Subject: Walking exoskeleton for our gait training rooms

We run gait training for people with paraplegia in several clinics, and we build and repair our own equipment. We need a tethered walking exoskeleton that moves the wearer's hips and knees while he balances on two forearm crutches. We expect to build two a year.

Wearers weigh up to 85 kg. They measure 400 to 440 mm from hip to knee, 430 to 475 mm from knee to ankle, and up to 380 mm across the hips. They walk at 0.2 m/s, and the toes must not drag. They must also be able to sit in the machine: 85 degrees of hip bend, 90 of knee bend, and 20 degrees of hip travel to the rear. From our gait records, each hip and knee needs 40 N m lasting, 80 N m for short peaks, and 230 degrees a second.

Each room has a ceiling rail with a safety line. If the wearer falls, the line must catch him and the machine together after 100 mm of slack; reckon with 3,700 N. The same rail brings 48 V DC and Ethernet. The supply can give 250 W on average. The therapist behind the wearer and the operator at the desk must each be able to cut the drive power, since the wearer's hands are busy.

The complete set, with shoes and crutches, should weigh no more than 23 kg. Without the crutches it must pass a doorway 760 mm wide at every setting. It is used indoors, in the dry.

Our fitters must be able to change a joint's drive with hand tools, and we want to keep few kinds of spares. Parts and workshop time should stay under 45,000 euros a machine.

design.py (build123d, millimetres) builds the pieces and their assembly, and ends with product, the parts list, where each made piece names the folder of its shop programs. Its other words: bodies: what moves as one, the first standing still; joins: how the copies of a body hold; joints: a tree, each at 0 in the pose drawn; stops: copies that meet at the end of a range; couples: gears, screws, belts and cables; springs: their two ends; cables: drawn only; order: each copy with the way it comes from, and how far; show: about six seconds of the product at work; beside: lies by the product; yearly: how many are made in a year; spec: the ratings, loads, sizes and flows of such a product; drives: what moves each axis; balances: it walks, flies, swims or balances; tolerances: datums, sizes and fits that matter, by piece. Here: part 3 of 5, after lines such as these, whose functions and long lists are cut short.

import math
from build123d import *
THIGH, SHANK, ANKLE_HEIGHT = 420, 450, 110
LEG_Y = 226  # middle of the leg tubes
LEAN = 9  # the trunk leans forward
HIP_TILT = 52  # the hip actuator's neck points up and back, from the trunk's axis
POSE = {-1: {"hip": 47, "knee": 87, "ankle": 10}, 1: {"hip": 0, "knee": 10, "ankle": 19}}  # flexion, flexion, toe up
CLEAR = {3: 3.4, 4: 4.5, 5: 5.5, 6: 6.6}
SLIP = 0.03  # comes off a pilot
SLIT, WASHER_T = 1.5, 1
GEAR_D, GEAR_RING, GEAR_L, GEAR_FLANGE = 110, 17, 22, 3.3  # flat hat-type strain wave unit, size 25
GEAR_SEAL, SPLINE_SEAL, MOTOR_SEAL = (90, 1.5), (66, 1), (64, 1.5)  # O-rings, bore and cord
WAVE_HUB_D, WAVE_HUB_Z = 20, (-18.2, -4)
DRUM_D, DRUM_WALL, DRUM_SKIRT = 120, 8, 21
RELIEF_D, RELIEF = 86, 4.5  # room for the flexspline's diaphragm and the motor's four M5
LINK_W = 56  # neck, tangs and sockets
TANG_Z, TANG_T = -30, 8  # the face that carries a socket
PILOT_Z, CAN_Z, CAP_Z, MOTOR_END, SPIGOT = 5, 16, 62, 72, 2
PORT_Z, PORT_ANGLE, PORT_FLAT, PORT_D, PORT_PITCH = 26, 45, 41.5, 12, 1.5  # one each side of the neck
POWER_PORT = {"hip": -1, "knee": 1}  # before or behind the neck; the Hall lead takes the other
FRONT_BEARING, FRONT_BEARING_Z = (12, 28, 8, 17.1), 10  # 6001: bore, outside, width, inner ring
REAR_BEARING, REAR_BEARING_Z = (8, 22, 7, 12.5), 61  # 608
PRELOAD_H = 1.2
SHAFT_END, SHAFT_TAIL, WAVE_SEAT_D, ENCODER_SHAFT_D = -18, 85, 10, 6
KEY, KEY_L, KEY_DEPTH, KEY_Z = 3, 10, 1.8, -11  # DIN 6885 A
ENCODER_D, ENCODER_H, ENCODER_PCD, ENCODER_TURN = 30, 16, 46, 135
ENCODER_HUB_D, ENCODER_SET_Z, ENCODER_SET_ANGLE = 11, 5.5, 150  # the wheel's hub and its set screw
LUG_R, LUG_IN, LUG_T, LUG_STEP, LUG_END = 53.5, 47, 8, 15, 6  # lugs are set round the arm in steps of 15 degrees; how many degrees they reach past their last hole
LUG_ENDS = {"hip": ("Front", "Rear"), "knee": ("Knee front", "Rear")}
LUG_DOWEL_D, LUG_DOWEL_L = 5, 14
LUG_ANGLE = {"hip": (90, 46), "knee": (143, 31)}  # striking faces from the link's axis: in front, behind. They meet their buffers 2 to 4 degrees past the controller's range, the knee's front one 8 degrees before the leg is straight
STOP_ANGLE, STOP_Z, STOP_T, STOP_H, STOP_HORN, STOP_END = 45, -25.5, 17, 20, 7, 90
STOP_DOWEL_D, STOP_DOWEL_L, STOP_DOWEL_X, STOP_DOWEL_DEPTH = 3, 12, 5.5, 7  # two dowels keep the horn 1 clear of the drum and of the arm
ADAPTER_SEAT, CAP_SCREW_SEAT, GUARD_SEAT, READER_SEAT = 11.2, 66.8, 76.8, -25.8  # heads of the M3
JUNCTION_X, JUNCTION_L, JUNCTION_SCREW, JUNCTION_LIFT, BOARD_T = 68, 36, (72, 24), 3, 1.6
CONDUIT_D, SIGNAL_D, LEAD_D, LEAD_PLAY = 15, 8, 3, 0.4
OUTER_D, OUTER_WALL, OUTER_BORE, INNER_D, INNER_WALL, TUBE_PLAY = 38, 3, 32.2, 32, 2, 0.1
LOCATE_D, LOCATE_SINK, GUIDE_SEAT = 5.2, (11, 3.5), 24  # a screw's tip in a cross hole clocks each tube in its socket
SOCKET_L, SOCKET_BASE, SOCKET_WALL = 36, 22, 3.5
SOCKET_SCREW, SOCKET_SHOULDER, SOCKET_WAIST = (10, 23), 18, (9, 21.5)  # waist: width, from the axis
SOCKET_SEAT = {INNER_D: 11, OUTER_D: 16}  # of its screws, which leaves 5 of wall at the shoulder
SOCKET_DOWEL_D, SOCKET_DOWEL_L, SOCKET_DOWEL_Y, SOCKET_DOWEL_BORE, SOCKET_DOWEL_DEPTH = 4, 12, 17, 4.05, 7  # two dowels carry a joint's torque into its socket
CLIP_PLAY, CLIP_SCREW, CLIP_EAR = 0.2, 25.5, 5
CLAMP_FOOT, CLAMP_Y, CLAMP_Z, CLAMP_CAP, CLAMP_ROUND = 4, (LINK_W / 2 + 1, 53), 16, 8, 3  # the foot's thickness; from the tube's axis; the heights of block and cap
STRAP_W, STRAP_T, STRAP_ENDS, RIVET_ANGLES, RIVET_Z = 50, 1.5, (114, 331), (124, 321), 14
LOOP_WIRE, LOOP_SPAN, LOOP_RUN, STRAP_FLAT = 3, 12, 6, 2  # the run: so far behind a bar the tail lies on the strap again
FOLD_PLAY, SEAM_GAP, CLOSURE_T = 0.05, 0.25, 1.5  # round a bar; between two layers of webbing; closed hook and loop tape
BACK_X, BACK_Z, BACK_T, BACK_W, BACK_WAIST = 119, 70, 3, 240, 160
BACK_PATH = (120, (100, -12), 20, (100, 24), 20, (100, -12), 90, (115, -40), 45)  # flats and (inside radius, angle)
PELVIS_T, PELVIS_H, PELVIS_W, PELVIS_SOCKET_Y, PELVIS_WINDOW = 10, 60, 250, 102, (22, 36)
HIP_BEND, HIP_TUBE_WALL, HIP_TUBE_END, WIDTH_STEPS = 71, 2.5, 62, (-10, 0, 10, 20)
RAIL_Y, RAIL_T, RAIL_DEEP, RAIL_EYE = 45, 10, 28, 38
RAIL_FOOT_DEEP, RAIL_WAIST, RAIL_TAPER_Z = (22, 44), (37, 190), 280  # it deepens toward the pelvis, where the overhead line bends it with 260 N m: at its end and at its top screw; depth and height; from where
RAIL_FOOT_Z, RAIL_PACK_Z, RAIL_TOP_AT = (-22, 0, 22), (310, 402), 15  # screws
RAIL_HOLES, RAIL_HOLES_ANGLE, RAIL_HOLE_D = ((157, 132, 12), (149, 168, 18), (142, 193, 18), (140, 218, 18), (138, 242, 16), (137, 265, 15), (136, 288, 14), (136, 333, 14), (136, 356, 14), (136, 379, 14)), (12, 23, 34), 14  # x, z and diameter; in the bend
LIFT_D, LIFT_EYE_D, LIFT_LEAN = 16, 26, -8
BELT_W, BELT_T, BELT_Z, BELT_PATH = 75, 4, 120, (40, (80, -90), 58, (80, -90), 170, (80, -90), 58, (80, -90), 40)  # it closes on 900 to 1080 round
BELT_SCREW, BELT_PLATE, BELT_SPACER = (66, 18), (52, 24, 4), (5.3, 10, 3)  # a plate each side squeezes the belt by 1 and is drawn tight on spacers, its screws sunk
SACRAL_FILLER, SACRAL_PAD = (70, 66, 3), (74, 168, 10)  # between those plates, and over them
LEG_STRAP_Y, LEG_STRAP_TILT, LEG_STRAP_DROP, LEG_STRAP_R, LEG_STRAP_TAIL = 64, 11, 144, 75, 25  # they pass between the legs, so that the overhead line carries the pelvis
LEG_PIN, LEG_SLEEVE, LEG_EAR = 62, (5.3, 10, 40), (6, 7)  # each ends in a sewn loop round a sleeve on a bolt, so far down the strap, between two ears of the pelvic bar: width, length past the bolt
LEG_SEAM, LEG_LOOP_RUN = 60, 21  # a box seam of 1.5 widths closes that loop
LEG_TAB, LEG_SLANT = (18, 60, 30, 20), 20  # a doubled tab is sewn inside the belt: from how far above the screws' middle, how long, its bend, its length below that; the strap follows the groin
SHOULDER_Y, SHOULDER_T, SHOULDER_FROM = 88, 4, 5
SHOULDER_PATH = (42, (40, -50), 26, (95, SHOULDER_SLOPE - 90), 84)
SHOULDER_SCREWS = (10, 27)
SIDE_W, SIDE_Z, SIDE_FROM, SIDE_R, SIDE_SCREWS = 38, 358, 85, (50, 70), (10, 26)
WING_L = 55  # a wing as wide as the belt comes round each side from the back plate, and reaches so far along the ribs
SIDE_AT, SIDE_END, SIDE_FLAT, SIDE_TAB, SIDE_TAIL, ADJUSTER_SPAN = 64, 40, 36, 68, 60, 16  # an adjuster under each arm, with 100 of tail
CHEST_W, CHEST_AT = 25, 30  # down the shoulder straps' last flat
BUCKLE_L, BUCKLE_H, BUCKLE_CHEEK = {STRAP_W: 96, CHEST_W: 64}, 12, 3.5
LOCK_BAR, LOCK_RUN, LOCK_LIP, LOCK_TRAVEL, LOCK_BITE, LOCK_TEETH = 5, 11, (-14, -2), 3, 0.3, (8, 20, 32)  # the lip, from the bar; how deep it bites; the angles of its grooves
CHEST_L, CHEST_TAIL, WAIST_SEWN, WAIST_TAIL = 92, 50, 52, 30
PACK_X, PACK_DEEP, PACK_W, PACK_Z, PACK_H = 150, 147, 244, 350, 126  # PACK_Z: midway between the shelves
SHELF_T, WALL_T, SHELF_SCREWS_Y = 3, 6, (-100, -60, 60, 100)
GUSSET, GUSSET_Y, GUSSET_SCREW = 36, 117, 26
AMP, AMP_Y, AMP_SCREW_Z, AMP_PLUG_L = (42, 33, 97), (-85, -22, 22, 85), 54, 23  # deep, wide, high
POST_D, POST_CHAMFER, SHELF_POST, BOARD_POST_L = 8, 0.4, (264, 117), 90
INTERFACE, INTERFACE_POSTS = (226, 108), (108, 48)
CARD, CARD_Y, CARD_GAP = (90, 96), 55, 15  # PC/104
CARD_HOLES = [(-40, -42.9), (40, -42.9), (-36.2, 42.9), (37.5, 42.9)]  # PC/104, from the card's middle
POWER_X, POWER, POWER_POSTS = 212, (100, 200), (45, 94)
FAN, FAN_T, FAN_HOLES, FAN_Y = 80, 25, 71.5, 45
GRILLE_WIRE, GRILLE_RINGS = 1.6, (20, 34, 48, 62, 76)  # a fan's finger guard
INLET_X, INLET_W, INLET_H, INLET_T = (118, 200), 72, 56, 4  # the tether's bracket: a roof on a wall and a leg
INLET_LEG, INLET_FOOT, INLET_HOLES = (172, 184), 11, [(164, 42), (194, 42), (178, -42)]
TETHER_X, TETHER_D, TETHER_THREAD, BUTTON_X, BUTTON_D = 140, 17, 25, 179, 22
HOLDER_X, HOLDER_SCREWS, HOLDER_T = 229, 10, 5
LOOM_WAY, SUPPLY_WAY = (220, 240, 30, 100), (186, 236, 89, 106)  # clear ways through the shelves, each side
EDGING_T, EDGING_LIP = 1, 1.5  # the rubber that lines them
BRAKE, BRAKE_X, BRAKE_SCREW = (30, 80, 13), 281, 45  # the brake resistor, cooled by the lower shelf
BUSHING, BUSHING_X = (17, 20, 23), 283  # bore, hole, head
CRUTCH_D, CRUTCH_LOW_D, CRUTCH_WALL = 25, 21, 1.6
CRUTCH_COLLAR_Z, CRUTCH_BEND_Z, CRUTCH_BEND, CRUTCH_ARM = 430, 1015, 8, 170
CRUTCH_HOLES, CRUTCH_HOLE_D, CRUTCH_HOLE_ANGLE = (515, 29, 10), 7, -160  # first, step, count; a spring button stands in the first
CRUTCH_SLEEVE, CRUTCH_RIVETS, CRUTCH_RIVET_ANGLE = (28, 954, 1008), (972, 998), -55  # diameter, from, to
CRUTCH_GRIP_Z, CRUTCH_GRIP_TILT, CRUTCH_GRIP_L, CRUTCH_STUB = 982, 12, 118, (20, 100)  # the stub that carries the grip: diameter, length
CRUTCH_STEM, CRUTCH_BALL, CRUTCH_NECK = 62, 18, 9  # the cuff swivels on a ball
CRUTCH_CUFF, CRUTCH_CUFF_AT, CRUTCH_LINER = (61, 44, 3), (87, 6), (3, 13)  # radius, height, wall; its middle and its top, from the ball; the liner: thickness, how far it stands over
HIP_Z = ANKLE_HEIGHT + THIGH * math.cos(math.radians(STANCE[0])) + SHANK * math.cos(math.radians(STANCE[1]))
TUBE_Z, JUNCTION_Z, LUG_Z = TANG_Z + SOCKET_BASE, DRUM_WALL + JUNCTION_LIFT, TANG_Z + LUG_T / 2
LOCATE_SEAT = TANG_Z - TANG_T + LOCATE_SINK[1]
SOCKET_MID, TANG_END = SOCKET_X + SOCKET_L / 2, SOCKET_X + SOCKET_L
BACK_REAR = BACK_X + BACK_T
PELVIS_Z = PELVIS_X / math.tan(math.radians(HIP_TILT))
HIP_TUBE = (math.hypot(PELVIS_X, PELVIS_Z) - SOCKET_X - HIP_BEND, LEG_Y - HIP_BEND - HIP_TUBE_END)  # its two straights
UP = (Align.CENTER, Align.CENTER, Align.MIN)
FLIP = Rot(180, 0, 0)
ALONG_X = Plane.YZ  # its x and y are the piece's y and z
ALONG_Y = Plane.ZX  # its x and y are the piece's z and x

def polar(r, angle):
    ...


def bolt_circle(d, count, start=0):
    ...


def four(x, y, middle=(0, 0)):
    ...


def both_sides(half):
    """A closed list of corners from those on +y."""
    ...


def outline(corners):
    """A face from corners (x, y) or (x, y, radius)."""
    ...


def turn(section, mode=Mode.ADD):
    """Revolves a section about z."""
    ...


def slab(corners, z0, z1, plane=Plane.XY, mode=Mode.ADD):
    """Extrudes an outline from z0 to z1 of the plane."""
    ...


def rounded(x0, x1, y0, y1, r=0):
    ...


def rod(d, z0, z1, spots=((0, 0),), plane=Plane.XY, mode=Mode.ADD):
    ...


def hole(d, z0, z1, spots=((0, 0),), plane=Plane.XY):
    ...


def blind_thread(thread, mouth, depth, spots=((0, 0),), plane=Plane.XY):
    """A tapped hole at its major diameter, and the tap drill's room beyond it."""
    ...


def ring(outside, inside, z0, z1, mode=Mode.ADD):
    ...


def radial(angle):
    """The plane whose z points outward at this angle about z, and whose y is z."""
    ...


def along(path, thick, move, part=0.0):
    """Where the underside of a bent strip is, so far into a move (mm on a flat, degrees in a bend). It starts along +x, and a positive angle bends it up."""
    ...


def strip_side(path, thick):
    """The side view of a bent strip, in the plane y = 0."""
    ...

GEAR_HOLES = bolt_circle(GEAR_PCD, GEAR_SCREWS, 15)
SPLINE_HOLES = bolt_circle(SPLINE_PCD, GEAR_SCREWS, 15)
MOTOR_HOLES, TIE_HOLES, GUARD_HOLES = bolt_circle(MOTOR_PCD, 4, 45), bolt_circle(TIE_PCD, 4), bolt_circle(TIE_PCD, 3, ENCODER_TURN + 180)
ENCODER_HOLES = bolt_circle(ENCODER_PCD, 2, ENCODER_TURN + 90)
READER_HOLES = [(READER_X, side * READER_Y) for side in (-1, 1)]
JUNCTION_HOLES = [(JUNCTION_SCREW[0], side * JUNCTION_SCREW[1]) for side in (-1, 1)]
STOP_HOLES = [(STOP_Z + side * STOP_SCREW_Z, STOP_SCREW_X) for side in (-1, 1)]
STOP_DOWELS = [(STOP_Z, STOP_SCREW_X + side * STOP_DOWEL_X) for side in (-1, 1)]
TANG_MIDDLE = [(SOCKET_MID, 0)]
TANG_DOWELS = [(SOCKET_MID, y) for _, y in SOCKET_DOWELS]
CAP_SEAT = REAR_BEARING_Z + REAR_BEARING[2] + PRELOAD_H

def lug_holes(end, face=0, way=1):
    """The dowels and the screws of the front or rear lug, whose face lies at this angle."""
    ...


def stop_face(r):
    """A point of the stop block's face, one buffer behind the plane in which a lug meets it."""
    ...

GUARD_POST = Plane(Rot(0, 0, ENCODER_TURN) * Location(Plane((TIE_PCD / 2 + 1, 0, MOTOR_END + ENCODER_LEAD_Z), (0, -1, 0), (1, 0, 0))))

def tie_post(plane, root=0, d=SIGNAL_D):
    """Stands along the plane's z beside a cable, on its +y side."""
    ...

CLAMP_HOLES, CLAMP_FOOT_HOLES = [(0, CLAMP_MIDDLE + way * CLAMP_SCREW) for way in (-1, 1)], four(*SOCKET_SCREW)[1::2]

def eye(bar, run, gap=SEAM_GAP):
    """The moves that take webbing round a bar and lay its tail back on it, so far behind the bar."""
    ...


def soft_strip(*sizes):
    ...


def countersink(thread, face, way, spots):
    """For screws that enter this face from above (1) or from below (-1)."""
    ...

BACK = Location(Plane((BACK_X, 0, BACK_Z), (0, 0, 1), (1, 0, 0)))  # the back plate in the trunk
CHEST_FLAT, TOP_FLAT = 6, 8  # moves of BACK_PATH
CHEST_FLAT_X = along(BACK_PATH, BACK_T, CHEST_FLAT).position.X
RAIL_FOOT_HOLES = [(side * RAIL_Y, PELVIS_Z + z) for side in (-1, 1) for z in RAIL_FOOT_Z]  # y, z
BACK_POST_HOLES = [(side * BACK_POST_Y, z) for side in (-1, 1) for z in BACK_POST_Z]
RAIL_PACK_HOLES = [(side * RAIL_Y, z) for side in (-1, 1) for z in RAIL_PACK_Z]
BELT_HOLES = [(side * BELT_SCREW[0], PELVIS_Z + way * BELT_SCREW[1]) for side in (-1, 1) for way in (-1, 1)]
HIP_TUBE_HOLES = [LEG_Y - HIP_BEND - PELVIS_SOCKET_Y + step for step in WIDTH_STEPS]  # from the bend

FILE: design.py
def make_right_hip_tube():
    """Starts along +x in the hip actuator's socket and bends toward +y. Its holes lie square to the back plate."""
    first, second = HIP_TUBE
    with BuildPart() as tube:
        with BuildLine() as path:
            FilletPolyline((0, 0), (first + HIP_BEND, 0), (first + HIP_BEND, HIP_BEND + second), radius=HIP_BEND)
        with BuildSketch(ALONG_X):
            Circle(INNER_D / 2)
            Circle(INNER_D / 2 - HIP_TUBE_WALL, mode=Mode.SUBTRACT)
        sweep(path=path.line)
        hole(CLEAR[5], -INNER_D, INNER_D, [(0, HIP_BEND + y) for y in HIP_TUBE_HOLES], Plane(Pos(first + HIP_BEND, 0, 0) * Rot(0, HIP_TILT, 0)))
        hole(LOCATE_D, 0, INNER_D, [(0, SOCKET_L / 2)], ALONG_Y)
    return tube.part


def make_left_hip_tube():
    with BuildPart() as tube:
        add(mirror(make_right_hip_tube(), Plane.XY, mode=Mode.PRIVATE))
    return tube.part


RAIL_FOOT = (PELVIS_Z - PELVIS_H / 2, PELVIS_Z + PELVIS_H / 2 + 1)
LIFT_AT = (BACK * along(BACK_PATH, BACK_T, TOP_FLAT, RAIL_EYE) * Pos(0, 0, BACK_T + RAIL_DEEP / 2)).position
RAIL_THREADS = [(BACK_REAR + PELVIS_T, PELVIS_Z + z, 1) for z in RAIL_FOOT_Z] + [(PACK_X, z, -1) for z in RAIL_PACK_Z]  # mouth x, z, way along x
RAIL_THREAD_DEPTH = 14
RAIL_TOP = BACK * along(BACK_PATH, BACK_T, TOP_FLAT, RAIL_TOP_AT)  # where the top screws go through the back plate
RAIL_TOP_EDGE = Plane(Location(Plane.XZ).inverse() * RAIL_TOP * Pos(0, 0, BACK_T))  # the same place on a rail that lies flat
RAIL_BEND_HOLES = [(p.X, p.Z) for angle in RAIL_HOLES_ANGLE for p in [(BACK * along(BACK_PATH, BACK_T, TOP_FLAT - 1, angle) * Pos(0, 0, BACK_T + RAIL_DEEP / 2)).position]]


def make_spine_rail():
    """Lies flat: its x and y are the trunk's x and z. Its front edge runs out to the pelvic bar without a notch."""
    (low, high), seat, (radius, angle), (deep, waist_z) = RAIL_FOOT, BACK_REAR + PELVIS_T, BACK_PATH[TOP_FLAT - 1], RAIL_WAIST
    path = (BACK_Z + CHEST_FLAT_X + BACK_PATH[CHEST_FLAT] - RAIL_TAPER_Z, (radius + BACK_T, angle), RAIL_EYE)
    with BuildPart() as rail:
        extrude(Plane((BACK_REAR, RAIL_TAPER_Z, 0), (0, 1, 0), (1, 0, 0)) * strip_side(path, RAIL_DEEP), RAIL_T, dir=(0, 0, 1))
        rod(RAIL_DEEP, 0, RAIL_T, [(LIFT_AT.X, LIFT_AT.Z)])
        slab([(seat, low), (seat + RAIL_FOOT_DEEP[0], low, 8), (seat + RAIL_FOOT_DEEP[1], PELVIS_Z + RAIL_FOOT_Z[-1], 30), (BACK_REAR + deep, waist_z, 80), (PACK_X, RAIL_TAPER_Z),
              (BACK_REAR, RAIL_TAPER_Z), (BACK_REAR, waist_z + 10, 60), (seat, high + 8, 60)], 0, RAIL_T)
        hole(CLEAR[6], 0, RAIL_T, [(LIFT_AT.X, LIFT_AT.Z)])
        hole(RAIL_HOLE_D, 0, RAIL_T, RAIL_BEND_HOLES)
        for x, z, d in RAIL_HOLES:
            hole(d, 0, RAIL_T, [(x, z)])
        blind_thread(5, 0, RAIL_THREAD_DEPTH, [(0, RAIL_T / 2)], RAIL_TOP_EDGE)
        for x, z, way in RAIL_THREADS:
            blind_thread(5, x, way * RAIL_THREAD_DEPTH, [(z, RAIL_T / 2)], ALONG_X)
    return rail.part


def post_section(d, long):
    return [(0, 0), (d / 2, 0, POST_CHAMFER), (d / 2, long, POST_CHAMFER), (0, long)]


def post(d, long, thread):
    with BuildPart() as bar:
        turn(post_section(d, long))
        blind_thread(thread, 0, 3 * thread)
        blind_thread(thread, long, -3 * thread)
    return bar.part


LIFT_BAR = (LIFT_D, 2 * RAIL_Y - RAIL_T, 6)
SHELF_POST_SIZE = (POST_D, PACK_H, 3)
BOARD_POST_SIZE = (POST_D - 2, BOARD_POST_L, 3)
BACK_POST_SIZE = (POST_D + 1, RAIL_DEEP, 4)


def make_lifting_bar():
    return post(*LIFT_BAR)


def make_shelf_post():
    return post(*SHELF_POST_SIZE)


def make_board_post():
    return post(*BOARD_POST_SIZE)


def make_back_post():
    return post(*BACK_POST_SIZE)


SWIVEL_L = 122


def make_lifting_swivel():
    with BuildPart() as swivel:
        rod(10, LIFT_D / 2, SWIVEL_L - 26)
        turn([(0, SWIVEL_L - 28), (13, SWIVEL_L - 28, 2), (11, SWIVEL_L - 4), (7, SWIVEL_L), (0, SWIVEL_L)])  # the rope's ferrule
        rod(LIFT_EYE_D, -8, 8, plane=ALONG_Y)
        hole(LIFT_D + 0.4, -9, 9, plane=ALONG_Y)
    return swivel.part


def make_swivel_sleeve():
    with BuildPart() as sleeve:
        for z, x, long, wide in ((18, 2, 17, 13), (38, 0, 23, 16), (58, -2, 27, 18), (77, 1, 25, 17), (SWIVEL_L - 28, 3, 15, 13)):
            with BuildSketch(Plane.XY.offset(z)), Locations((x, 0)):
                Ellipse(long, wide)
        loft()
        hole(10, 0, SWIVEL_L)
    return sleeve.part


# ================================================================ harness
BELT_BACK = 4  # move of BELT_PATH
BELT_STRIP = (BELT_PATH, BELT_T, BELT_W,
              [(BELT_BACK, BELT_PATH[BELT_BACK] / 2 + y, z - BELT_Z, d) for d, spots in ((BELT_SPACER[1] + 0.2, BELT_HOLES), (10, RAIL_FOOT_HOLES)) for y, z in spots])
SHOULDER_STRIP = (SHOULDER_PATH, SHOULDER_T, STRAP_W, [(0, x, 0, CLEAR[4]) for x in SHOULDER_SCREWS])
SHOULDER = BACK * along(BACK_PATH, BACK_T, TOP_FLAT, SHOULDER_FROM) * Pos(0, 0, BACK_T)
CHEST_SLOPE = len(SHOULDER_PATH) - 1  # its move
LOCK_EYE, TAIL_H = eye(LOCK_BAR, LOCK_RUN), STRAP_T + SEAM_GAP  # round a buckle's bar, and how far over the strap that lays its tail
LOCK_Z = STRAP_T + LOCK_EYE[0][0]  # the bar's height
WING_STRIP = ((SIDE_END, (SIDE_R[0], -90), WING_L), STRAP_T, BELT_W, [(0, y, 0, CLEAR[4]) for y in SIDE_SCREWS])
SIDE_TAB_STRIP = ((SIDE_TAB, *LOCK_EYE, SIDE_TAB - LOCK_RUN), STRAP_T, SIDE_W)
SIDE_STRIP = ((SIDE_END, (SIDE_R[1], -90), SIDE_FLAT, *LOCK_EYE, SIDE_FLAT - LOCK_RUN, (SIDE_R[1] + TAIL_H, SIDE_TAIL)), STRAP_T, SIDE_W)
CHEST_STRIP = ((CHEST_L, *LOCK_EYE, CHEST_TAIL), STRAP_T, CHEST_W)
BELT_R, BELT_DEEP = BELT_PATH[1][0], BELT_PATH[2] + 2 * BELT_PATH[1][0]
BUCKLE_BAR_X = {webbing: long / 2 + LOCK_LIP[0] for webbing, long in BUCKLE_L.items()}
WAIST_FLAT = BELT_PATH[BELT_BACK] / 2 - BUCKLE_BAR_X[STRAP_W]
WAIST_STRIP = ((STRAP_FLAT, (BELT_R + BELT_T, -WAIST_SEWN), WAIST_FLAT, *LOCK_EYE, WAIST_FLAT - LOCK_RUN, (BELT_R + BELT_T + TAIL_H, WAIST_TAIL)), STRAP_T, STRAP_W)
LEG_LOOP = (LEG_SEAM, *reversed(eye(LEG_SLEEVE[1], LEG_LOOP_RUN)))
LEG_TAB_STRIP = ((LEG_TAB[1], (LEG_TAB[2], -LEG_SLANT), LEG_TAB[3], *LOCK_EYE, LEG_TAB[3] - LOCK_RUN, (LEG_TAB[2] + TAIL_H, LEG_SLANT), LEG_TAB[1]), STRAP_T, SIDE_W)
BELT_PLATE_HOLES = [(way * BELT_SCREW[1], 0) for way in (-1, 1)]

def leg_strip():
    """From its loop down, forward between the legs, and up the groin to the adjuster on its tab."""
    bar, (cos, sin), r = along(LEG_TAB_STRIP[0], STRAP_T, 2, LEG_TAB[3] + ADJUSTER_SPAN).position, polar(1, LEG_SLANT), LEG_STRAP_R
    rise = (LEG_STRAP_DROP + r * sin + LEG_TAB[0] - bar.X) / cos
    under = BACK_T + BELT_T + BELT_DEEP - 2 * STRAP_T - TAIL_H - FOLD_PLAY + bar.Z - r * (1 + cos) - rise * sin
    return (*LEG_LOOP, LEG_STRAP_DROP - LEG_PIN, (r, -90), under, (r, LEG_SLANT - 90), rise, *LOCK_EYE, rise - LOCK_RUN, (r + TAIL_H, LEG_STRAP_TAIL)), STRAP_T, SIDE_W


LEG_STRIP = leg_strip()


def at_fold(band):
    """Where a strap meets the last bar that it is folded round."""
    path = band[0]
    return along(path, STRAP_T, max(k for k, step in enumerate(path) if isinstance(step, tuple) and step[1] >= 180))


def make_pelvic_belt():
    return soft_strip(*BELT_STRIP)


def make_shoulder_strap():
    return soft_strip(*SHOULDER_STRIP)


def make_side_wing():
    return soft_strip(*WING_STRIP)


def make_side_strap():
    return soft_strip(*SIDE_STRIP)


def make_side_strap_tab():
    return soft_strip(*SIDE_TAB_STRIP)


def make_chest_strap():
    return soft_strip(*CHEST_STRIP)


def make_waist_strap():
    return soft_strip(*WAIST_STRIP)


def make_leg_strap():
    return soft_strip(*LEG_STRIP)


def make_leg_strap_tab():
    return soft_strip(*LEG_TAB_STRIP)


def pad_block(long, wide, thick):
    slab(rounded(-long / 2, long / 2, -wide / 2, wide / 2, 8), 0, thick)


def make_belt_clamp_plate():
    with BuildPart() as plate:
        pad_block(*BELT_PLATE)
        hole(CLEAR[5], 0, BELT_PLATE[2], BELT_PLATE_HOLES)
        countersink(5, BELT_PLATE[2], 1, BELT_PLATE_HOLES)
    return plate.part


def make_sacral_filler():
    with BuildPart() as filler:
        pad_block(*SACRAL_FILLER)
    return filler.part


def make_sacral_pad():
    with BuildPart() as pad:
        pad_block(*SACRAL_PAD)
    return pad.part


def web_lock(place, webbing):
    """The toothed lip and the slots of a lock whose bar lies at x = 0 of this place; the strap comes from -x."""
    across, half, r, nose = Plane(place * Location(ALONG_Y)), webbing / 2 + 0.5, LOCK_BAR / 2 + FOLD_PLAY, LOCK_EYE[1][0] + LOCK_BITE
    middle = (TAIL_H + STRAP_T + LOCK_EYE[1][0], -LOCK_RUN)  # of the hollow in the tail, behind the bar
    with BuildSketch(across.offset(-half)) as lip:
        with Locations(middle):
            Circle(nose)
            with Locations(*[polar(-nose, -angle) for angle in LOCK_TEETH]):
                Circle(0.7, mode=Mode.SUBTRACT)
        add(outline(rounded(0, BUCKLE_H - 1, *LOCK_LIP)), mode=Mode.INTERSECT)
    add(extrude(lip.sketch, 2 * half, mode=Mode.PRIVATE))
    slab(rounded(LOCK_Z - r, LOCK_Z + r, -r - 1, r + LOCK_TRAVEL, r), -half - BUCKLE_CHEEK, half + BUCKLE_CHEEK, across, Mode.SUBTRACT)


def make_lock_bar(webbing):
    half, end = webbing / 2, webbing / 2 + 0.5 + BUCKLE_CHEEK
    with BuildPart() as bar:
        rod(LOCK_BAR, -end, end, [(LOCK_Z, 0)], ALONG_Y)
        for z, x in bolt_circle(LOCK_BAR, 12):  # knurl
            hole(0.7, -half, half, [(LOCK_Z + z, x)], ALONG_Y)
        for side in (-1, 1):
            rod(LOCK_BAR + 2, side * end, side * (end + 1), [(LOCK_Z, 0)], ALONG_Y)
    return bar.part


def make_strap_adjuster():
    """One lock, and the fixed bar that its tab is sewn round."""
    half = SIDE_W / 2 + 0.5
    with BuildPart() as adjuster:
        for side in (-1, 1):
            slab(rounded(0, BUCKLE_H - 1, LOCK_LIP[0], ADJUSTER_SPAN + LOCK_BAR, 1.5), side * half, side * (half + BUCKLE_CHEEK), ALONG_Y)
        rod(LOCK_BAR, -half, half, [(LOCK_Z, ADJUSTER_SPAN)], ALONG_Y)
        web_lock(Location(), SIDE_W)
    return adjuster.part


def buckle_locks(webbing):
    return [Rot(0, 0, angle) * Pos(-BUCKLE_BAR_X[webbing], 0, 0) for angle in (0, 180)]


def make_buckle(webbing):
    long, half = BUCKLE_L[webbing], webbing / 2 + 0.5
    body, wide = BUCKLE_BAR_X[webbing] - LOCK_Z - LOCK_TRAVEL - 1, half + BUCKLE_CHEEK
    with BuildPart() as buckle:
        slab(rounded(-long / 2, long / 2, -wide, wide, 1.5), 0, BUCKLE_H)
        chamfer(buckle.edges().group_by(Axis.Z)[-1], 1)
        hole(body, 0, BUCKLE_H, [(-0.2 * body, side * (wide + 0.3 * body)) for side in (-1, 1)])  # where fingers press the prongs
        for side in (-1, 1):
            slab(rounded(2 - body, body - 2, side * 1.5, side * (half - 3)), 2, BUCKLE_H - 3, mode=Mode.SUBTRACT)  # between the prongs
            slab(rounded(side * body, side * long, -half, half), 0, BUCKLE_H, mode=Mode.SUBTRACT)
        for place in buckle_locks(webbing):
            web_lock(place, webbing)
        slab(rounded(body / 2, body / 2 + 0.6, -wide, wide), BUCKLE_H - 2, BUCKLE_H, mode=Mode.SUBTRACT)  # joint of the two halves
    return buckle.part


# ================================================================ pack
INTERFACE_HOLES = [(k * INTERFACE_POSTS[0], side * INTERFACE_POSTS[1]) for k in (-1, 0, 1) for side in (-1, 1)]  # y, z from the pack's middle
POWER_HOLES = [(side * POWER_POSTS[0], k * POWER_POSTS[1]) for k in (-1, 0, 1) for side in (-1, 1)]
AMP_HOLES = [(y, side * AMP_SCREW_Z) for y in AMP_Y for side in (-1, 1)]
GUSSET_HOLES = [(side * GUSSET_Y, PACK_H / 2 - GUSSET_SCREW) for side in (-1, 1)]
WALL_HOLES = [(CLEAR[3], INTERFACE_HOLES + GUSSET_HOLES), (CLEAR[5], [(y, z - PACK_Z) for y, z in RAIL_PACK_HOLES]), (CLEAR[4], [(y, z - PACK_Z) for y, z in BACK_POST_HOLES])]
CARD_SPOTS = {side: [(side * CARD_Y + x, y) for x, y in CARD_HOLES] for side in (-1, 1)}
STACK_HOLES = [(-x, y) for x, y in CARD_SPOTS[-1] + CARD_SPOTS[1]]  # in the interface board, whose bare side faces the cards
SHELF_EDGE_HOLES = [(PACK_X + WALL_T / 2, y) for y in SHELF_SCREWS_Y]
SHELF_POST_HOLES = [(SHELF_POST[0], side * SHELF_POST[1]) for side in (-1, 1)]
HANGER_HOLES = [(POWER_X + x, y) for x, y in POWER_HOLES]
FAN_SPOTS = {side: four(FAN_HOLES / 2, FAN_HOLES / 2, (POWER_X, side * FAN_Y)) for side in (-1, 1)}
HOLDER_HOLES = {side: [(HOLDER_X + k * HOLDER_SCREWS, side * (PACK_W / 2 - 7)) for k in (-1, 1)] for side in (-1, 1)}
GUSSET_TOP_HOLES = [(PACK_X + WALL_T + GUSSET_SCREW, side * GUSSET_Y) for side in (-1, 1)]
BRAKE_HOLES = [(BRAKE_X, side * BRAKE_SCREW) for side in (-1, 1)]
SHELF_THREADS = HOLDER_HOLES[-1] + HOLDER_HOLES[1] + BRAKE_HOLES
EDGE_THREAD_DEPTH = 8


def make_amplifier_plate():
    """Lies flat: its x and y are the trunk's y and z, from the pack's middle."""
    with BuildPart() as plate:
        slab(rounded(-PACK_W / 2, PACK_W / 2, -PACK_H / 2, PACK_H / 2), 0, WALL_T)
        for y in AMP_Y:
            slab(rounded(y - 13, y + 13, -45, 45, 6), 0, WALL_T, mode=Mode.SUBTRACT)
        for side in (-1, 1):
            slab(rounded(side * (AMP_Y[2] + 20), side * (AMP_Y[3] - 20), -18, 36, 6), 0, WALL_T, mode=Mode.SUBTRACT)
        hole(3, 0, WALL_T, AMP_HOLES)
        for d, spots in WALL_HOLES:
            hole(d, 0, WALL_T, spots)
        for side in (-1, 1):
            blind_thread(3, side * PACK_H / 2, -side * EDGE_THREAD_DEPTH, [(WALL_T / 2, y) for y in SHELF_SCREWS_Y], ALONG_Y)
    return plate.part


def cable_way(way, side, more):
    """The outline of a way through a shelf, widened by so much all round."""
    x0, x1, y0, y1 = way
    return rounded(x0 - more, x1 + more, side * (y0 - more), side * (y1 + more), 8 + more)


def make_edging(way):
    with BuildPart() as edging:
        slab(cable_way(way, 1, EDGING_T), 0, SHELF_T)
        for z in (-EDGING_T, SHELF_T):
            slab(cable_way(way, 1, EDGING_T + EDGING_LIP), z, z + EDGING_T)
        slab(cable_way(way, 1, 0), -EDGING_T, SHELF_T + EDGING_T, mode=Mode.SUBTRACT)
    return edging.part


def make_top_shelf():
    with BuildPart() as shelf:
        slab(both_sides([(PACK_X, PACK_W / 2), (PACK_X + PACK_DEEP, PACK_W / 2, 4)]), 0, SHELF_T)
        hole(BUSHING[1], 0, SHELF_T, [(BUSHING_X, 0)])
        for side in (-1, 1):
            slab(cable_way(LOOM_WAY, side, EDGING_T), 0, SHELF_T, mode=Mode.SUBTRACT)
            for x in (250, 261, 272):
                slab(rounded(x - 3, x + 3, side * 18, side * 96, 3), 0, SHELF_T, mode=Mode.SUBTRACT)  # vents
            for x in (168, 179, 190, 201):
                slab(rounded(x - 3, x + 3, side * 56, side * 106, 3), 0, SHELF_T, mode=Mode.SUBTRACT)
        hole(CLEAR[3], 0, SHELF_T, SHELF_EDGE_HOLES + SHELF_POST_HOLES + GUSSET_TOP_HOLES)
        hole(3, 0, SHELF_T, INLET_HOLES)
    return shelf.part


def make_cable_bushing():
    bore, neck, head = (d / 2 for d in BUSHING)
    with BuildPart() as bushing:
        turn([(bore, -7), (neck - 0.6, -7), (neck + 0.5, -0.1), (neck - 0.05, -0.1), (neck - 0.05, SHELF_T), (head, SHELF_T), (head, SHELF_T + 1.6, 0.6), (bore, SHELF_T + 1.6, 0.6)])
        with Locations((0, 0, -7)), PolarLocations(neck, 6):
            Box(6, 2, 6 + SHELF_T, align=UP, mode=Mode.SUBTRACT)  # between its sprung fingers
    return bushing.part


def make_lower_shelf():
    with BuildPart() as shelf:
        slab(both_sides([(PACK_X, PACK_W / 2), (PACK_X + PACK_DEEP, PACK_W / 2, 4)]), 0, SHELF_T)
        for side in (-1, 1):
            for x in range(-30, 31, 10):  # grille over each fan
                half = round(math.sqrt((FAN / 2 - 2) ** 2 - x ** 2)) - 2
                slab(rounded(POWER_X + x - 3.5, POWER_X + x + 3.5, side * FAN_Y - half, side * FAN_Y + half, 3.5), 0, SHELF_T, mode=Mode.SUBTRACT)
            slab(cable_way(SUPPLY_WAY, side, EDGING_T), 0, SHELF_T, mode=Mode.SUBTRACT)
        hole(CLEAR[3], 0, SHELF_T, SHELF_EDGE_HOLES + SHELF_POST_HOLES + HANGER_HOLES)
        hole(CLEAR[4], 0, SHELF_T, FAN_SPOTS[-1] + FAN_SPOTS[1])
        hole(3, 0, SHELF_T, SHELF_THREADS)
    return shelf.part


def make_shelf_gusset():
    """Its square corner lies under the top shelf, against the amplifier plate."""
    with BuildPart() as gusset:
        slab([(0, 0), (GUSSET, 0), (GUSSET, -12), (12, -GUSSET), (0, -GUSSET)], 0, WALL_T)
        blind_thread(3, 0, -EDGE_THREAD_DEPTH, [(WALL_T / 2, GUSSET_SCREW)], ALONG_Y)
        blind_thread(3, 0, EDGE_THREAD_DEPTH, [(-GUSSET_SCREW, WALL_T / 2)], ALONG_X)
    return gusset.part


def make_interface_board():
    with BuildPart() as board:
        slab(rounded(-INTERFACE[0] / 2, INTERFACE[0] / 2, -INTERFACE[1] / 2, INTERFACE[1] / 2, 3), 0, BOARD_T)
        hole(3.2, 0, BOARD_T, INTERFACE_HOLES + STACK_HOLES)
    return board.part


def make_power_board():
    with BuildPart() as board:
        slab(rounded(-POWER[0] / 2, POWER[0] / 2, -POWER[1] / 2, POWER[1] / 2, 3), 0, BOARD_T)
        hole(3.2, 0, BOARD_T, POWER_HOLES)
    return board.part


INLET_WALL = Plane((0, INLET_W / 2, INLET_H / 2), (1, 0, 0), (0, 1, 0))  # it carries the stop button


def make_tether_bracket():
    """Holds the tether's gland over the open loom."""
    (front, back), half, t, wall_front = INLET_X, INLET_W / 2, INLET_T, PACK_X + WALL_T + 2
    with BuildPart() as bracket:
        slab(rounded(front, back, -half, half, 3), INLET_H - t, INLET_H)
        slab([(wall_front, 0), (back - 3, 0), (back - 3, INLET_H), (front + 3, INLET_H), (front + 3, INLET_H - 2 * t)], -half, t - half, Plane.XZ)
        slab(rounded(*INLET_LEG, -half, 1.5 * t - half), 0, INLET_H)
        for side, (start, end) in ((1, (wall_front, back)), (-1, INLET_LEG)):
            slab(rounded(start, end, side * (half - t), side * (half + INLET_FOOT), 2), 0, t)
        hole(CLEAR[3], 0, t, INLET_HOLES)
        hole(TETHER_THREAD + 0.5, INLET_H - t, INLET_H, [(TETHER_X, 0)])
        hole(BUTTON_D + 0.3, -t, 0, [(BUTTON_X, 0)], INLET_WALL)  # 22 mm panel hole
    return bracket.part


HOLDER_EYES = {"knee": ((3, 44), (8, 12)), "hip": ((-5, 28), (-8, 12))}  # conduit, signal cable; from the shelf's edge
HOLDER_POSTS = [Plane((*eyes[1], HOLDER_T), (-1, 0, 0), (0, 0, 1)) for eyes in HOLDER_EYES.values()]
CONDUIT_POST_ANGLE = {"knee": 0, "hip": -30}  # where each conduit's post stands round its eye
CONDUIT_POSTS = [Plane((*HOLDER_EYES[joint][0], HOLDER_T), (*polar(1, angle - 90), 0), (0, 0, 1)) for joint, angle in CONDUIT_POST_ANGLE.items()]


def make_conduit_holder():
    with BuildPart() as holder:
        slab(rounded(-16, 16, -13, HOLDER_EYES["knee"][0][1] + 11, 5), 0, HOLDER_T)
        hole(CLEAR[3], 0, HOLDER_T, [(k * HOLDER_SCREWS, -7) for k in (-1, 1)])
        for post in HOLDER_POSTS:
            tie_post(post)
        for post in CONDUIT_POSTS:
            tie_post(post, 0, CONDUIT_D)
        for eyes, angles in zip(HOLDER_EYES.values(), ((90, 0), (180, 180))):
            for eye_at, d, angle in zip(eyes, (CONDUIT_D, SIGNAL_D), angles):
                hole(d + CLIP_PLAY, 0, HOLDER_T, [eye_at])
                with Locations(Pos(*eye_at, 0) * Rot(0, 0, angle)):
                    Box(CONDUIT_D, 0.7 * d, HOLDER_T, align=(Align.MIN, Align.CENTER, Align.MIN), mode=Mode.SUBTRACT)  # the cable is pressed in here
    return holder.part


def make_brake_resistor():
    """Hangs from z = 0."""
    wide, long, high = BRAKE
    with BuildPart() as resistor:
        slab(rounded(-wide / 2, wide / 2, -high, 0, 1), -long / 2, long / 2, Plane.XZ)
        slab(rounded(-wide / 2, wide / 2, -BRAKE_SCREW - 5, BRAKE_SCREW + 5, 2), -2, 0)
        hole(CLEAR[3], -2, 0, [(0, y) for _, y in BRAKE_HOLES])
    return resistor.part


def make_amplifier():
    """Stands on its narrow side at z = 0; y is up."""
    deep, wide, high = AMP
    with BuildPart() as amplifier:
        slab(rounded(-wide / 2, wide / 2, -high / 2, high / 2, 2), 0, deep)
        slab(rounded(-wide / 2, wide / 2, -AMP_SCREW_Z - 5, AMP_SCREW_Z + 5, 3), 0, 3)
        hole(CLEAR[3], 0, 3, [(0, side * AMP_SCREW_Z) for side in (-1, 1)])
        for side in (-1, 1):
            with Locations((side * wide / 2, 0, deep / 2)), GridLocations(0, 9, 1, 9):
                Box(3, 4, deep - 16, mode=Mode.SUBTRACT)  # vents
    return amplifier.part


AMP_PLUGS = {"supply": -36, "command": -14, "network": 12, "motor": 36}  # heights


def make_amplifier_plugs():
    with BuildPart() as plugs:
        slab(rounded(-12, 12, -AMP[2] / 2 + 1, AMP[2] / 2 - 1), AMP[0], AMP[0] + 4)
        for y in AMP_PLUGS.values():
            slab(rounded(-10, 10, y - 10, y + 10, 2), AMP[0] + 4, AMP[0] + AMP_PLUG_L - 8)
            slab(rounded(-6, 6, y - 8, y + 8, 1), AMP[0] + AMP_PLUG_L - 8, AMP[0] + AMP_PLUG_L)
    return plugs.part


def make_card(parts):
    """A PC/104 card; parts are (x, y, length, width, height)."""
    with BuildPart() as card:
        slab(rounded(-CARD[0] / 2, CARD[0] / 2, -CARD[1] / 2, CARD[1] / 2, 1), 0, BOARD_T)
        hole(3.2, 0, BOARD_T, CARD_HOLES)
        for x, y, long, wide, high in parts:
            with Locations((x, y, BOARD_T)):
                Box(long, wide, high, align=UP)
    return card.part


COMPUTER_PARTS = ((0, 8, 38, 38, 10), (-4, -24, 44, 12, 3), (0, -41, 64, 6, 11), (37, 12, 14, 16, 13))
IO_CARD_PARTS = ((0, 4, 20, 20, 2), (-22, 22, 10, 14, 2), (20, -20, 14, 10, 2), (0, -41, 64, 6, 11), (0, 41, 56, 8, 9))
CONVERTER_PARTS = ((0, 6, 58, 38, 12), (-20, -26, 12, 12, 12), (0, -26, 12, 12, 12), (39, 0, 9, 40, 10), (0, -41, 64, 6, 11))


def make_card_plugs():
    """A row along a card's outer edge."""
    with BuildPart() as plugs:
        slab(rounded(-CARD[0] / 2 + 1, 10 - CARD[0] / 2, -36, 36), BOARD_T, BOARD_T + 3)
        for y in (-25, 0, 25):
            slab(rounded(-CARD[0] / 2 + 1, 10 - CARD[0] / 2, y - 11, y + 11, 1), BOARD_T + 3, BOARD_T + 12)
    return plugs.part


def make_fan_frame():
    """Blows up through the shelf, against which its face z = 0 lies."""
    with BuildPart() as frame:
        slab(rounded(-FAN / 2, FAN / 2, -FAN / 2, FAN / 2, 4), -FAN_T, 0)
        hole(FAN - 4, -FAN_T, 0)
        rod(34, -3, 0)
        with Locations((0, 0, -3)), PolarLocations(FAN / 4 + 7, 4):
            Box(FAN / 2 - 15, 4, 3, align=UP)
        hole(4.3, -FAN_T, 0, four(FAN_HOLES / 2, FAN_HOLES / 2))
    return frame.part


def make_fan_guard():
    with BuildPart() as guard:
        for d in GRILLE_RINGS:
            ring(d + GRILLE_WIRE, d - GRILLE_WIRE, -2 * GRILLE_WIRE, -GRILLE_WIRE / 2)
        with PolarLocations(0, 2, 45, 180):
            Box(math.sqrt(2) * FAN_HOLES, GRILLE_WIRE, GRILLE_WIRE, align=(Align.CENTER, Align.CENTER, Align.MAX))
        rod(CLEAR[4] + 2 * GRILLE_WIRE, -GRILLE_WIRE, 0, four(FAN_HOLES / 2, FAN_HOLES / 2))
        hole(CLEAR[4], -GRILLE_WIRE, 0, four(FAN_HOLES / 2, FAN_HOLES / 2))
    return guard.part


def make_fan_rotor():
    with BuildPart() as rotor:
        rod(34, 0.5 - FAN_T, -3.4)
        for k in range(7):
            with Locations(Rot(0, 0, k * 360 / 7) * Pos(24.5, 0, -14) * Rot(40, 0, 0)):
                Box(23, 20, 1.2)
    return rotor.part


def make_stop_button_body():
    with BuildPart() as body:
        turn([(0, -34), (BUTTON_D / 2 - 0.5, -34), (BUTTON_D / 2 - 0.5, -13), (BUTTON_D / 2, -13), (BUTTON_D / 2, 0), (14.75, 0), (14.75, 11, 1), (0, 11)])
    return body.part


def make_stop_button_head():
    with BuildPart() as head:
        revolve(Plane.XZ * outline([(0, 11), (9, 11), (9, 17), (20, 17, 1.5), (20, 32, 9), (0, 32)]), Axis.Z)
    return head.part


# ================================================================ forearm crutches
CRUTCH_ELBOW = Pos(0, 0, CRUTCH_BEND_Z) * Rot(0, CRUTCH_BEND, 0)
CRUTCH_HANDLE = Plane(Pos(0, 0, CRUTCH_GRIP_Z) * Rot(0, -90 - CRUTCH_GRIP_TILT, 0))  # z runs along the grip


def make_crutch_tube():
    first, step, count = CRUTCH_HOLES
    with BuildPart() as tube:
        with BuildLine() as path:
            FilletPolyline((0, 0, CRUTCH_COLLAR_Z), CRUTCH_ELBOW.position, (CRUTCH_ELBOW * Pos(0, 0, CRUTCH_ARM)).position, radius=60)
        with BuildSketch(Plane.XY.offset(CRUTCH_COLLAR_Z)):
            Circle(CRUTCH_D / 2)
            Circle(CRUTCH_D / 2 - CRUTCH_WALL, mode=Mode.SUBTRACT)
        sweep(path=path.line)
        hole(CRUTCH_HOLE_D, -CRUTCH_D, CRUTCH_D, [(0, first + k * step) for k in range(count)], radial(CRUTCH_HOLE_ANGLE))
        with Locations(CRUTCH_ELBOW * Pos(0, 0, CRUTCH_ARM - 10)):  # the collar that locks the cuff's height
            Cylinder(CRUTCH_D / 2 + 2.5, 20)
            Cylinder(CRUTCH_D / 2 - CRUTCH_WALL, 20, mode=Mode.SUBTRACT)
        rod(6, CRUTCH_D / 2 - 1, CRUTCH_D / 2 + 2.5, [(0, CRUTCH_ARM / 2)], Plane(CRUTCH_ELBOW * Location(radial(CRUTCH_RIVET_ANGLE))))  # its spring button
    return tube.part


def make_crutch_leg():
    with BuildPart() as leg:
        ring(CRUTCH_LOW_D, CRUTCH_LOW_D - 2 * CRUTCH_WALL, 20, CRUTCH_HOLES[0] + 60)
        turn([(CRUTCH_LOW_D / 2, CRUTCH_COLLAR_Z - 8), (16, CRUTCH_COLLAR_Z - 8, 2), (16, CRUTCH_COLLAR_Z + 16, 2), (CRUTCH_D / 2, CRUTCH_COLLAR_Z + 16),
              (CRUTCH_D / 2, CRUTCH_COLLAR_Z), (CRUTCH_LOW_D / 2, CRUTCH_COLLAR_Z)])  # with its locking collar
        rod(CRUTCH_HOLE_D - 0.5, -CRUTCH_D / 2 - 3, CRUTCH_D / 2 + 3, [(0, CRUTCH_HOLES[0])], radial(CRUTCH_HOLE_ANGLE))  # and its spring button
    return leg.part


def make_crutch_tip():
    with BuildPart() as tip:
        turn([(0, 0), (20, 0, 3), (21, 12), (15, 26), (14, 52, 1), (CRUTCH_LOW_D / 2, 52), (CRUTCH_LOW_D / 2, 20), (0, 20)])
    return tip.part


def make_crutch_sleeve():
    """Riveted to the tube; its stub carries the grip."""
    (d, low, high), (stub_d, stub_l) = CRUTCH_SLEEVE, CRUTCH_STUB
    with BuildPart() as sleeve:
        rod(d, low, high)
        rod(stub_d, 0, stub_l, plane=CRUTCH_HANDLE)
        hole(stub_d - 2 * CRUTCH_WALL, d / 2 + 4, stub_l, plane=CRUTCH_HANDLE)
        rod(5, 0, d / 2 + 1, [(0, z) for z in CRUTCH_RIVETS], radial(CRUTCH_RIVET_ANGLE))
        hole(CRUTCH_D, low, high)
    return sleeve.part


def make_crutch_grip():
    """z runs along it, from the tube's axis."""
    bore, deep = CRUTCH_STUB[0] / 2, CRUTCH_STUB[1]
    with BuildPart() as grip:
        revolve(Plane.XZ * outline([(bore, 19), (19, 19, 2.5), (19, 27, 2.5), (13, 30, 3), (15.5, 75, 200), (14, CRUTCH_GRIP_L, 7), (0, CRUTCH_GRIP_L), (0, deep), (bore, deep)]), Axis.Z)
    return grip.part


def make_crutch_stem():
    """z runs along the bent end of the tube, from its top."""
    inside, neck = CRUTCH_D / 2 - CRUTCH_WALL, CRUTCH_NECK / 2
    with BuildPart() as stem:
        turn([(0, -60), (inside, -60), (inside, 0), (inside - 1, 0), (inside - 1, CRUTCH_STEM - 20), (neck, CRUTCH_STEM - 11), (neck, CRUTCH_STEM), (0, CRUTCH_STEM)])
        with Locations((0, 0, CRUTCH_STEM)):
            Sphere(CRUTCH_BALL / 2)
    return stem.part


def make_crutch_cuff():
    """From the middle of its ball: a band that runs out in a wedge behind, and a liner round the back of the forearm."""
    (r, high, wall), (middle, top), (liner, over), nose = CRUTCH_CUFF, CRUTCH_CUFF_AT, CRUTCH_LINER, CRUTCH_BALL / 2 + 3
    with BuildPart() as cuff:
        with BuildSketch(Plane.XY.offset(top - high)):
            Circle(nose)
            with Locations((-middle, 0)):
                Circle(r - wall / 2)
            make_hull()
        extrude(amount=high + 6)
        slab([(nose + 1, -2), (r - middle, top - high - 1), (nose + 1, top - high - 1)], -r, r, Plane.XZ, Mode.SUBTRACT)
        slab([(-nose / 2, top + 7), (-nose / 2, top + 6), (r - middle, top), (-middle - r, top), (-middle - r, top + 7)], -r, r, Plane.XZ, Mode.SUBTRACT)
        turn([(0, 0), (0, -high), (middle - r, -high), (middle - r, -14)], Mode.SUBTRACT)  # room for the stem
        Sphere(CRUTCH_BALL / 2 + 0.05, mode=Mode.SUBTRACT)
        rod(2 * r, top - high, top, [(-middle, 0)])
        rod(2 * (r - wall), top, top + over, [(-middle, 0)])
        hole(2 * (r - wall - liner), top - high, top + over, [(-middle, 0)])
        slab(rounded(-middle - r, -middle - 0.6 * r, -r, r), top, top + over, mode=Mode.SUBTRACT)
    return cuff.part


# ================================================================ where every copy sits, what holds it, and in which order it goes in
PLACES, BODIES, JOINS, GROUPS = {}, {"trunk": []}, [], []
SIDES = {-1: "left", 1: "right"}
OUT, IN = (0, 0, 1), (0, 0, -1)


def xyz(vector):
    return [round(v, 4) for v in vector]


def spot(place, *point):
    return xyz((place * Pos(*point)).position)


def heading(place, way):
    return xyz(((place * Pos(*way)).position - place.position).normalized())


def frame(origin, x_dir, z_dir):
    return Location(Plane(origin, x_dir, z_dir))


def copy(piece, place, body):
    PLACES.setdefault(piece, []).append(place)
    name = f"{piece}-{len(PLACES[piece])}"
    BODIES.setdefault(body, []).append(name)
    return name


def join(kind, one, *others):
    JOINS.extend([one, other, kind] for other in others)


class Bench:
    """What is built in one place. Ways are those that a piece comes from, in its own axes."""

    def __init__(self, name, body):
        self.name, self.body, self.steps = name, body, []

    def step(self, names, place, way, travel):
        self.steps.append({"put": names, "from": heading(place, way), "travel": travel})

    def step_along(self, names, place, *moves):
        """Several straight moves, from the pieces' place outward."""
        self.steps.append({"put": names, "path": [xyz((place * Pos(*move)).position - place.position) for move in moves]})

    def put(self, piece, place, way=OUT, travel=40, body=None):
        name = copy(piece, place, body or self.body)
        self.step([name], place, way, travel)
        return name

    def put_unit(self, parts, place, way=OUT, travel=40):
        """The parts (piece, body) of a bought unit, in one step."""
        names = [copy(piece, place, body or self.body) for piece, body in parts]
        self.step(names, place, way, travel)
        return names

    def put_each(self, piece, place, spots, z, way=1, travel=60, body=None):
        """Screws, washers or posts at these spots of a face, from above (1) or from below (-1)."""
        names = [copy(piece, place * Pos(x, y, z) * (Location() if way > 0 else FLIP), body or self.body) for x, y in spots]
        self.step(names, place, (0, 0, way), travel)
        return names

    def put_soft(self, piece, place, how="threaded", body=None):
        name = copy(piece, place, body or self.body)
        self.steps.append({"put": [name], "in_place": how})
        return name

    def put_group(self, other, place, way=OUT, travel=60):
        GROUPS.append({"group": other.name, "steps": other.steps})
        self.step(["@" + other.name], place, way, travel)


TRUNK = Pos(0, 0, HIP_Z) * Rot(0, -LEAN, 0)


def links(side):
    """Thigh, shank and foot, each from its joint, with z up the limb."""
    thigh = TRUNK * Pos(0, side * LEG_Y, 0) * Rot(0, POSE[side]["hip"], 0)
    shank = thigh * Pos(0, 0, -THIGH) * Rot(0, -POSE[side]["knee"], 0)
    return thigh, shank, shank * Pos(0, 0, -SHANK) * Rot(0, POSE[side]["ankle"], 0)


def actuator_frames(side, joint):
    """Where the housing and the output arm lie."""
    thigh, shank, _ = links(side)
    upper, lower = (TRUNK * Pos(0, side * LEG_Y, 0) * Rot(0, HIP_TILT, 0), thigh) if joint == "hip" else (thigh * Pos(0, 0, -THIGH), shank)
    return [link * frame((0, -side * TUBE_Z, 0), (0, 0, way), (0, side, 0)) for link, way in ((upper, 1), (lower, -1))]


def port(side, joint, which=1):
    """The motor's power port (1) or the Hall lead's (-1)."""
    return actuator_frames(side, joint)[0] * Location(radial(which * side * POWER_PORT[joint] * PORT_ANGLE)) * Pos(0, PORT_Z, PORT_FLAT)


def cap_place(base, side):
    """The end cap is turned so that the encoder's plug looks forward on both legs."""
    return base * Rot(0, 0, 45 + 45 * side)


def encoder_place(base, side):
    return cap_place(base, side) * Rot(0, 0, ENCODER_TURN) * Pos(0, 0, MOTOR_END)


def build_motor(name, base, side, joint, fixed, rotor_body):
    spindle, at = Bench(name + " spindle", rotor_body), lambda z: base * Pos(0, 0, z)
    shaft, rotor = spindle.put("Motor shaft", base), spindle.put("Motor rotor", base, OUT, 70)
    front = spindle.put_unit([("Front bearing inner ring", None), ("Front bearing outer ring", fixed)], at(FRONT_BEARING_Z), IN)
    rear = spindle.put_unit([("Rear bearing inner ring", None), ("Rear bearing outer ring", fixed)], at(REAR_BEARING_Z))
    bench = Bench(name + " motor", fixed)
    can = bench.put("Motor can", base)
    stack = bench.put_unit([("Motor stator", None), ("Stator windings", None), ("Hall sensor board", None)], base, IN, 60)[0]
    # The phase leads are soldered to the seated socket, and the Hall lead is drawn through its gland, while the can is still open.
    bench.put("Motor power socket", port(side, joint))
    bench.put("Hall lead gland", port(side, joint, -1))
    adapter = bench.put("Motor adapter plate", base, IN)
    bench.put_each("Tie screw M3x10, thread lock", base, TIE_HOLES, ADAPTER_SEAT, -1)
    bench.put_group(spindle, base, OUT, 100)  # on a mandrel in the shaft's end thread, which holds the magnets off the stator
    bench.put("Preload wave washer", at(CAP_SEAT - PRELOAD_H))
    turned = cap_place(base, side)
    bench.put("Motor end cap", turned)
    bench.put_each("Tie screw M3x10, thread lock", base, TIE_HOLES, CAP_SCREW_SEAT)
    bench.put_unit([("Motor encoder", fixed), ("Motor encoder wheel", rotor_body)], encoder_place(base, side))
    bench.put_each("Cap screw M3x10", turned, ENCODER_HOLES, MOTOR_END + 5)
    bench.put_each("Set screw M3x3, thread lock", encoder_place(base, side) * Location(radial(ENCODER_SET_ANGLE)), [(0, ENCODER_SET_Z)], 3 + (ENCODER_SHAFT_D - SLIP) / 2, 1, 20, rotor_body)
    bench.put("Motor shaft key", base * frame((WAVE_SEAT_D / 2 - KEY_DEPTH, 0, KEY_Z), (0, 0, 1), (1, 0, 0)), body=rotor_body)
    bench.put("Motor O-ring", at(DRUM_WALL + 0.28 * MOTOR_SEAL[1]), IN)
    join("glue", can, stack)
    join("glue", shaft, rotor)
    join("press", shaft, front[0], rear[0])
    join("glue", adapter, front[1])
    return bench, [stack, rotor]


def put_with_dowels(bench, piece, place):
    name = bench.put(piece, place)
    join("press", name, *bench.put_each("Socket dowel", place, TANG_DOWELS, TANG_Z - SOCKET_DOWEL_L / 2, travel=20))
    return name


def screw_socket(bench, place, tube_d, body=None):
    bench.put_each("Cap screw M5x40" if tube_d == INNER_D else "Cap screw M5x45", place, four(*SOCKET_SCREW), SOCKET_SEAT[tube_d], body=body)

def build_cable_clamp(bench, socket):
    seat = socket * Pos(0, 0, SOCKET_SEAT[INNER_D])
    bench.put("Cable clamp block", seat)
    bench.put_each("Cap screw M5x40", seat, four(*SOCKET_SCREW)[::2], 0)
    bench.put_each("Cap screw M5x45", seat, CLAMP_FOOT_HOLES, CLAMP_FOOT)
    bench.put("Cable clamp cap", seat * Pos(0, 0, CLAMP_Z))
    bench.put_each("Cap screw M3x16", seat, CLAMP_HOLES, CLAMP_Z + CLAMP_CAP)


def locate_tube(bench, tang, tube_d, body=None):
    bench.put_each("Locating screw M5x14, thread lock" if tube_d == INNER_D else "Locating screw M5x10, thread lock", tang, TANG_MIDDLE, LOCATE_SEAT, -1, 25, body)


def tie_cable(bench, piece, place, post, tie="Cable tie", body=None):
    join("tie", bench.put_soft(tie, place * Location(post), "tied", body), piece)


def build_output_arm(name, output, side, joint, moving):
    bench, lugs = Bench(name + " arm", moving), []
    put_with_dowels(bench, "Output arm", output)
    for end, way, angle in zip(LUG_ENDS[joint], (side, -side), LUG_ANGLE[joint]):
        place, (dowels, screws) = output * Rot(0, 0, way * angle) * Pos(0, 0, LUG_Z) * (FLIP if way > 0 else Location()), lug_holes(end, way * angle, -way)
        lugs.append(bench.put(end + " stop lug", place, (0, 0, -way)))
        join("press", lugs[-1], *bench.put_each("Lug dowel", output, dowels, TANG_Z + LUG_T - LUG_DOWEL_L, travel=20))
        bench.put_each("Button screw M4x16, thread lock", output, screws, TANG_Z - TANG_T, -1)
    return bench, lugs


def build_actuator(side, joint, fixed, moving):
    name = f"{SIDES[side]} {joint}"
    base, output = actuator_frames(side, joint)
    rotor_body, bench = name + " rotor", Bench(name + " actuator", fixed)
    motor, drive = build_motor(name, base, side, joint, fixed, rotor_body)
    housing = put_with_dowels(bench, "Actuator housing", base)
    for way in (-1, 1):
        join("press", housing, *bench.put_each("Stop dowel", base * Location(ALONG_Y), STOP_DOWELS, way * (LINK_W - STOP_DOWEL_L) / 2, way, 20))
    bench.put_group(motor, base)
    bench.put_each("Motor screw M5x12, thread lock", base, MOTOR_HOLES, RELIEF, -1)
    bench.put("Housing O-ring", base * Pos(0, 0, -0.28 * GEAR_SEAL[1]), IN)
    gear = [copy("Flexspline", base, fixed), copy("Crossed roller bearing ring", base, fixed), copy("Circular spline", output, moving), copy("Wave generator", base, rotor_body)]
    bench.step(gear, base, IN, 40)
    bench.put_each("Gear screw M4x25, thread lock", base, GEAR_HOLES, -GEAR_RING, -1)  # their low heads stay 1.8 under the read head; drawn up crosswise while the motor turns slowly, so that the gear settles on the wave generator
    bench.put_each("Large washer M4", base, [(0, 0)], WAVE_HUB_Z[0], -1, body=rotor_body)
    bench.put_each("Shaft screw M4x10, thread lock", base, [(0, 0)], WAVE_HUB_Z[0] - WASHER_T, -1, body=rotor_body)
    bench.put("Output O-ring", output * Pos(0, 0, 0.28 * SPLINE_SEAL[1] - GEAR_L), IN, body=moving)
    flange = bench.put("Output flange", output, IN, body=moving)
    join("glue", flange, bench.put_soft("Output encoder scale tape", output, "wound", moving))
    bench.put("Output encoder read head", base, IN)
    bench.put_each("Cap screw M3x10", base, READER_HOLES, READER_SEAT, -1)
    buffers = []
    for way in (-side, side):  # in front, behind
        place = base * Pos(0, 0, STOP_Z) * (Location() if way > 0 else FLIP)
        block = bench.put("Stop block", place, (0, 1, 0))
        bench.put_each("Stop screw M5x25, thread lock", base * Location(ALONG_Y), STOP_HOLES, way * (LINK_W / 2 + STOP_T), way)
        buffers.append(bench.put("Stop buffer", place * frame(stop_face(0), polar(1, STOP_ANGLE), polar(1, STOP_ANGLE + 90)), travel=10))
        join("glue", block, buffers[-1])
    arm, lugs = build_output_arm(name, output, side, joint, moving)
    bench.put_group(arm, output, IN)
    bench.put_each("Output screw M4x20, thread lock", output, SPLINE_HOLES, TANG_Z - TANG_T + 4, -1, body=moving)
    sockets = []
    for piece, d, link, body, rear in (("Narrow tube socket", INNER_D, base, fixed, side), ("Wide tube socket", OUTER_D, output, moving, -side)):
        place = link * Pos(SOCKET_MID, 0, TUBE_Z) * Rot(0, 0, 90 - 90 * rear)  # its slit lies behind
        sockets.append(bench.put(piece, place, body=body))
        if joint == "hip" and link is base:
            build_cable_clamp(bench, place)
        else:
            screw_socket(bench, place, d, body)
    bench.put_each("Spacer M3x3", base, JUNCTION_HOLES, DRUM_WALL)
    bench.put("Junction board", base * Pos(JUNCTION_X, 0, JUNCTION_Z))  # plugged to the read head first, whose lead then coils in the neck
    guard = bench.put("Guard ring", cap_place(base, side))
    bench.put_each("Cap screw M3x10", cap_place(base, side), GUARD_HOLES, GUARD_SEAT)
    tie_cable(bench, guard, cap_place(base, side), GUARD_POST, "Lead tie")
    bench.put("Motor power plug", port(side, joint))
    ACTUATORS[name] = {"drive": drive, "gear": [gear[3], gear[2]], "stops": list(zip(lugs, buffers))}
    return bench, sockets
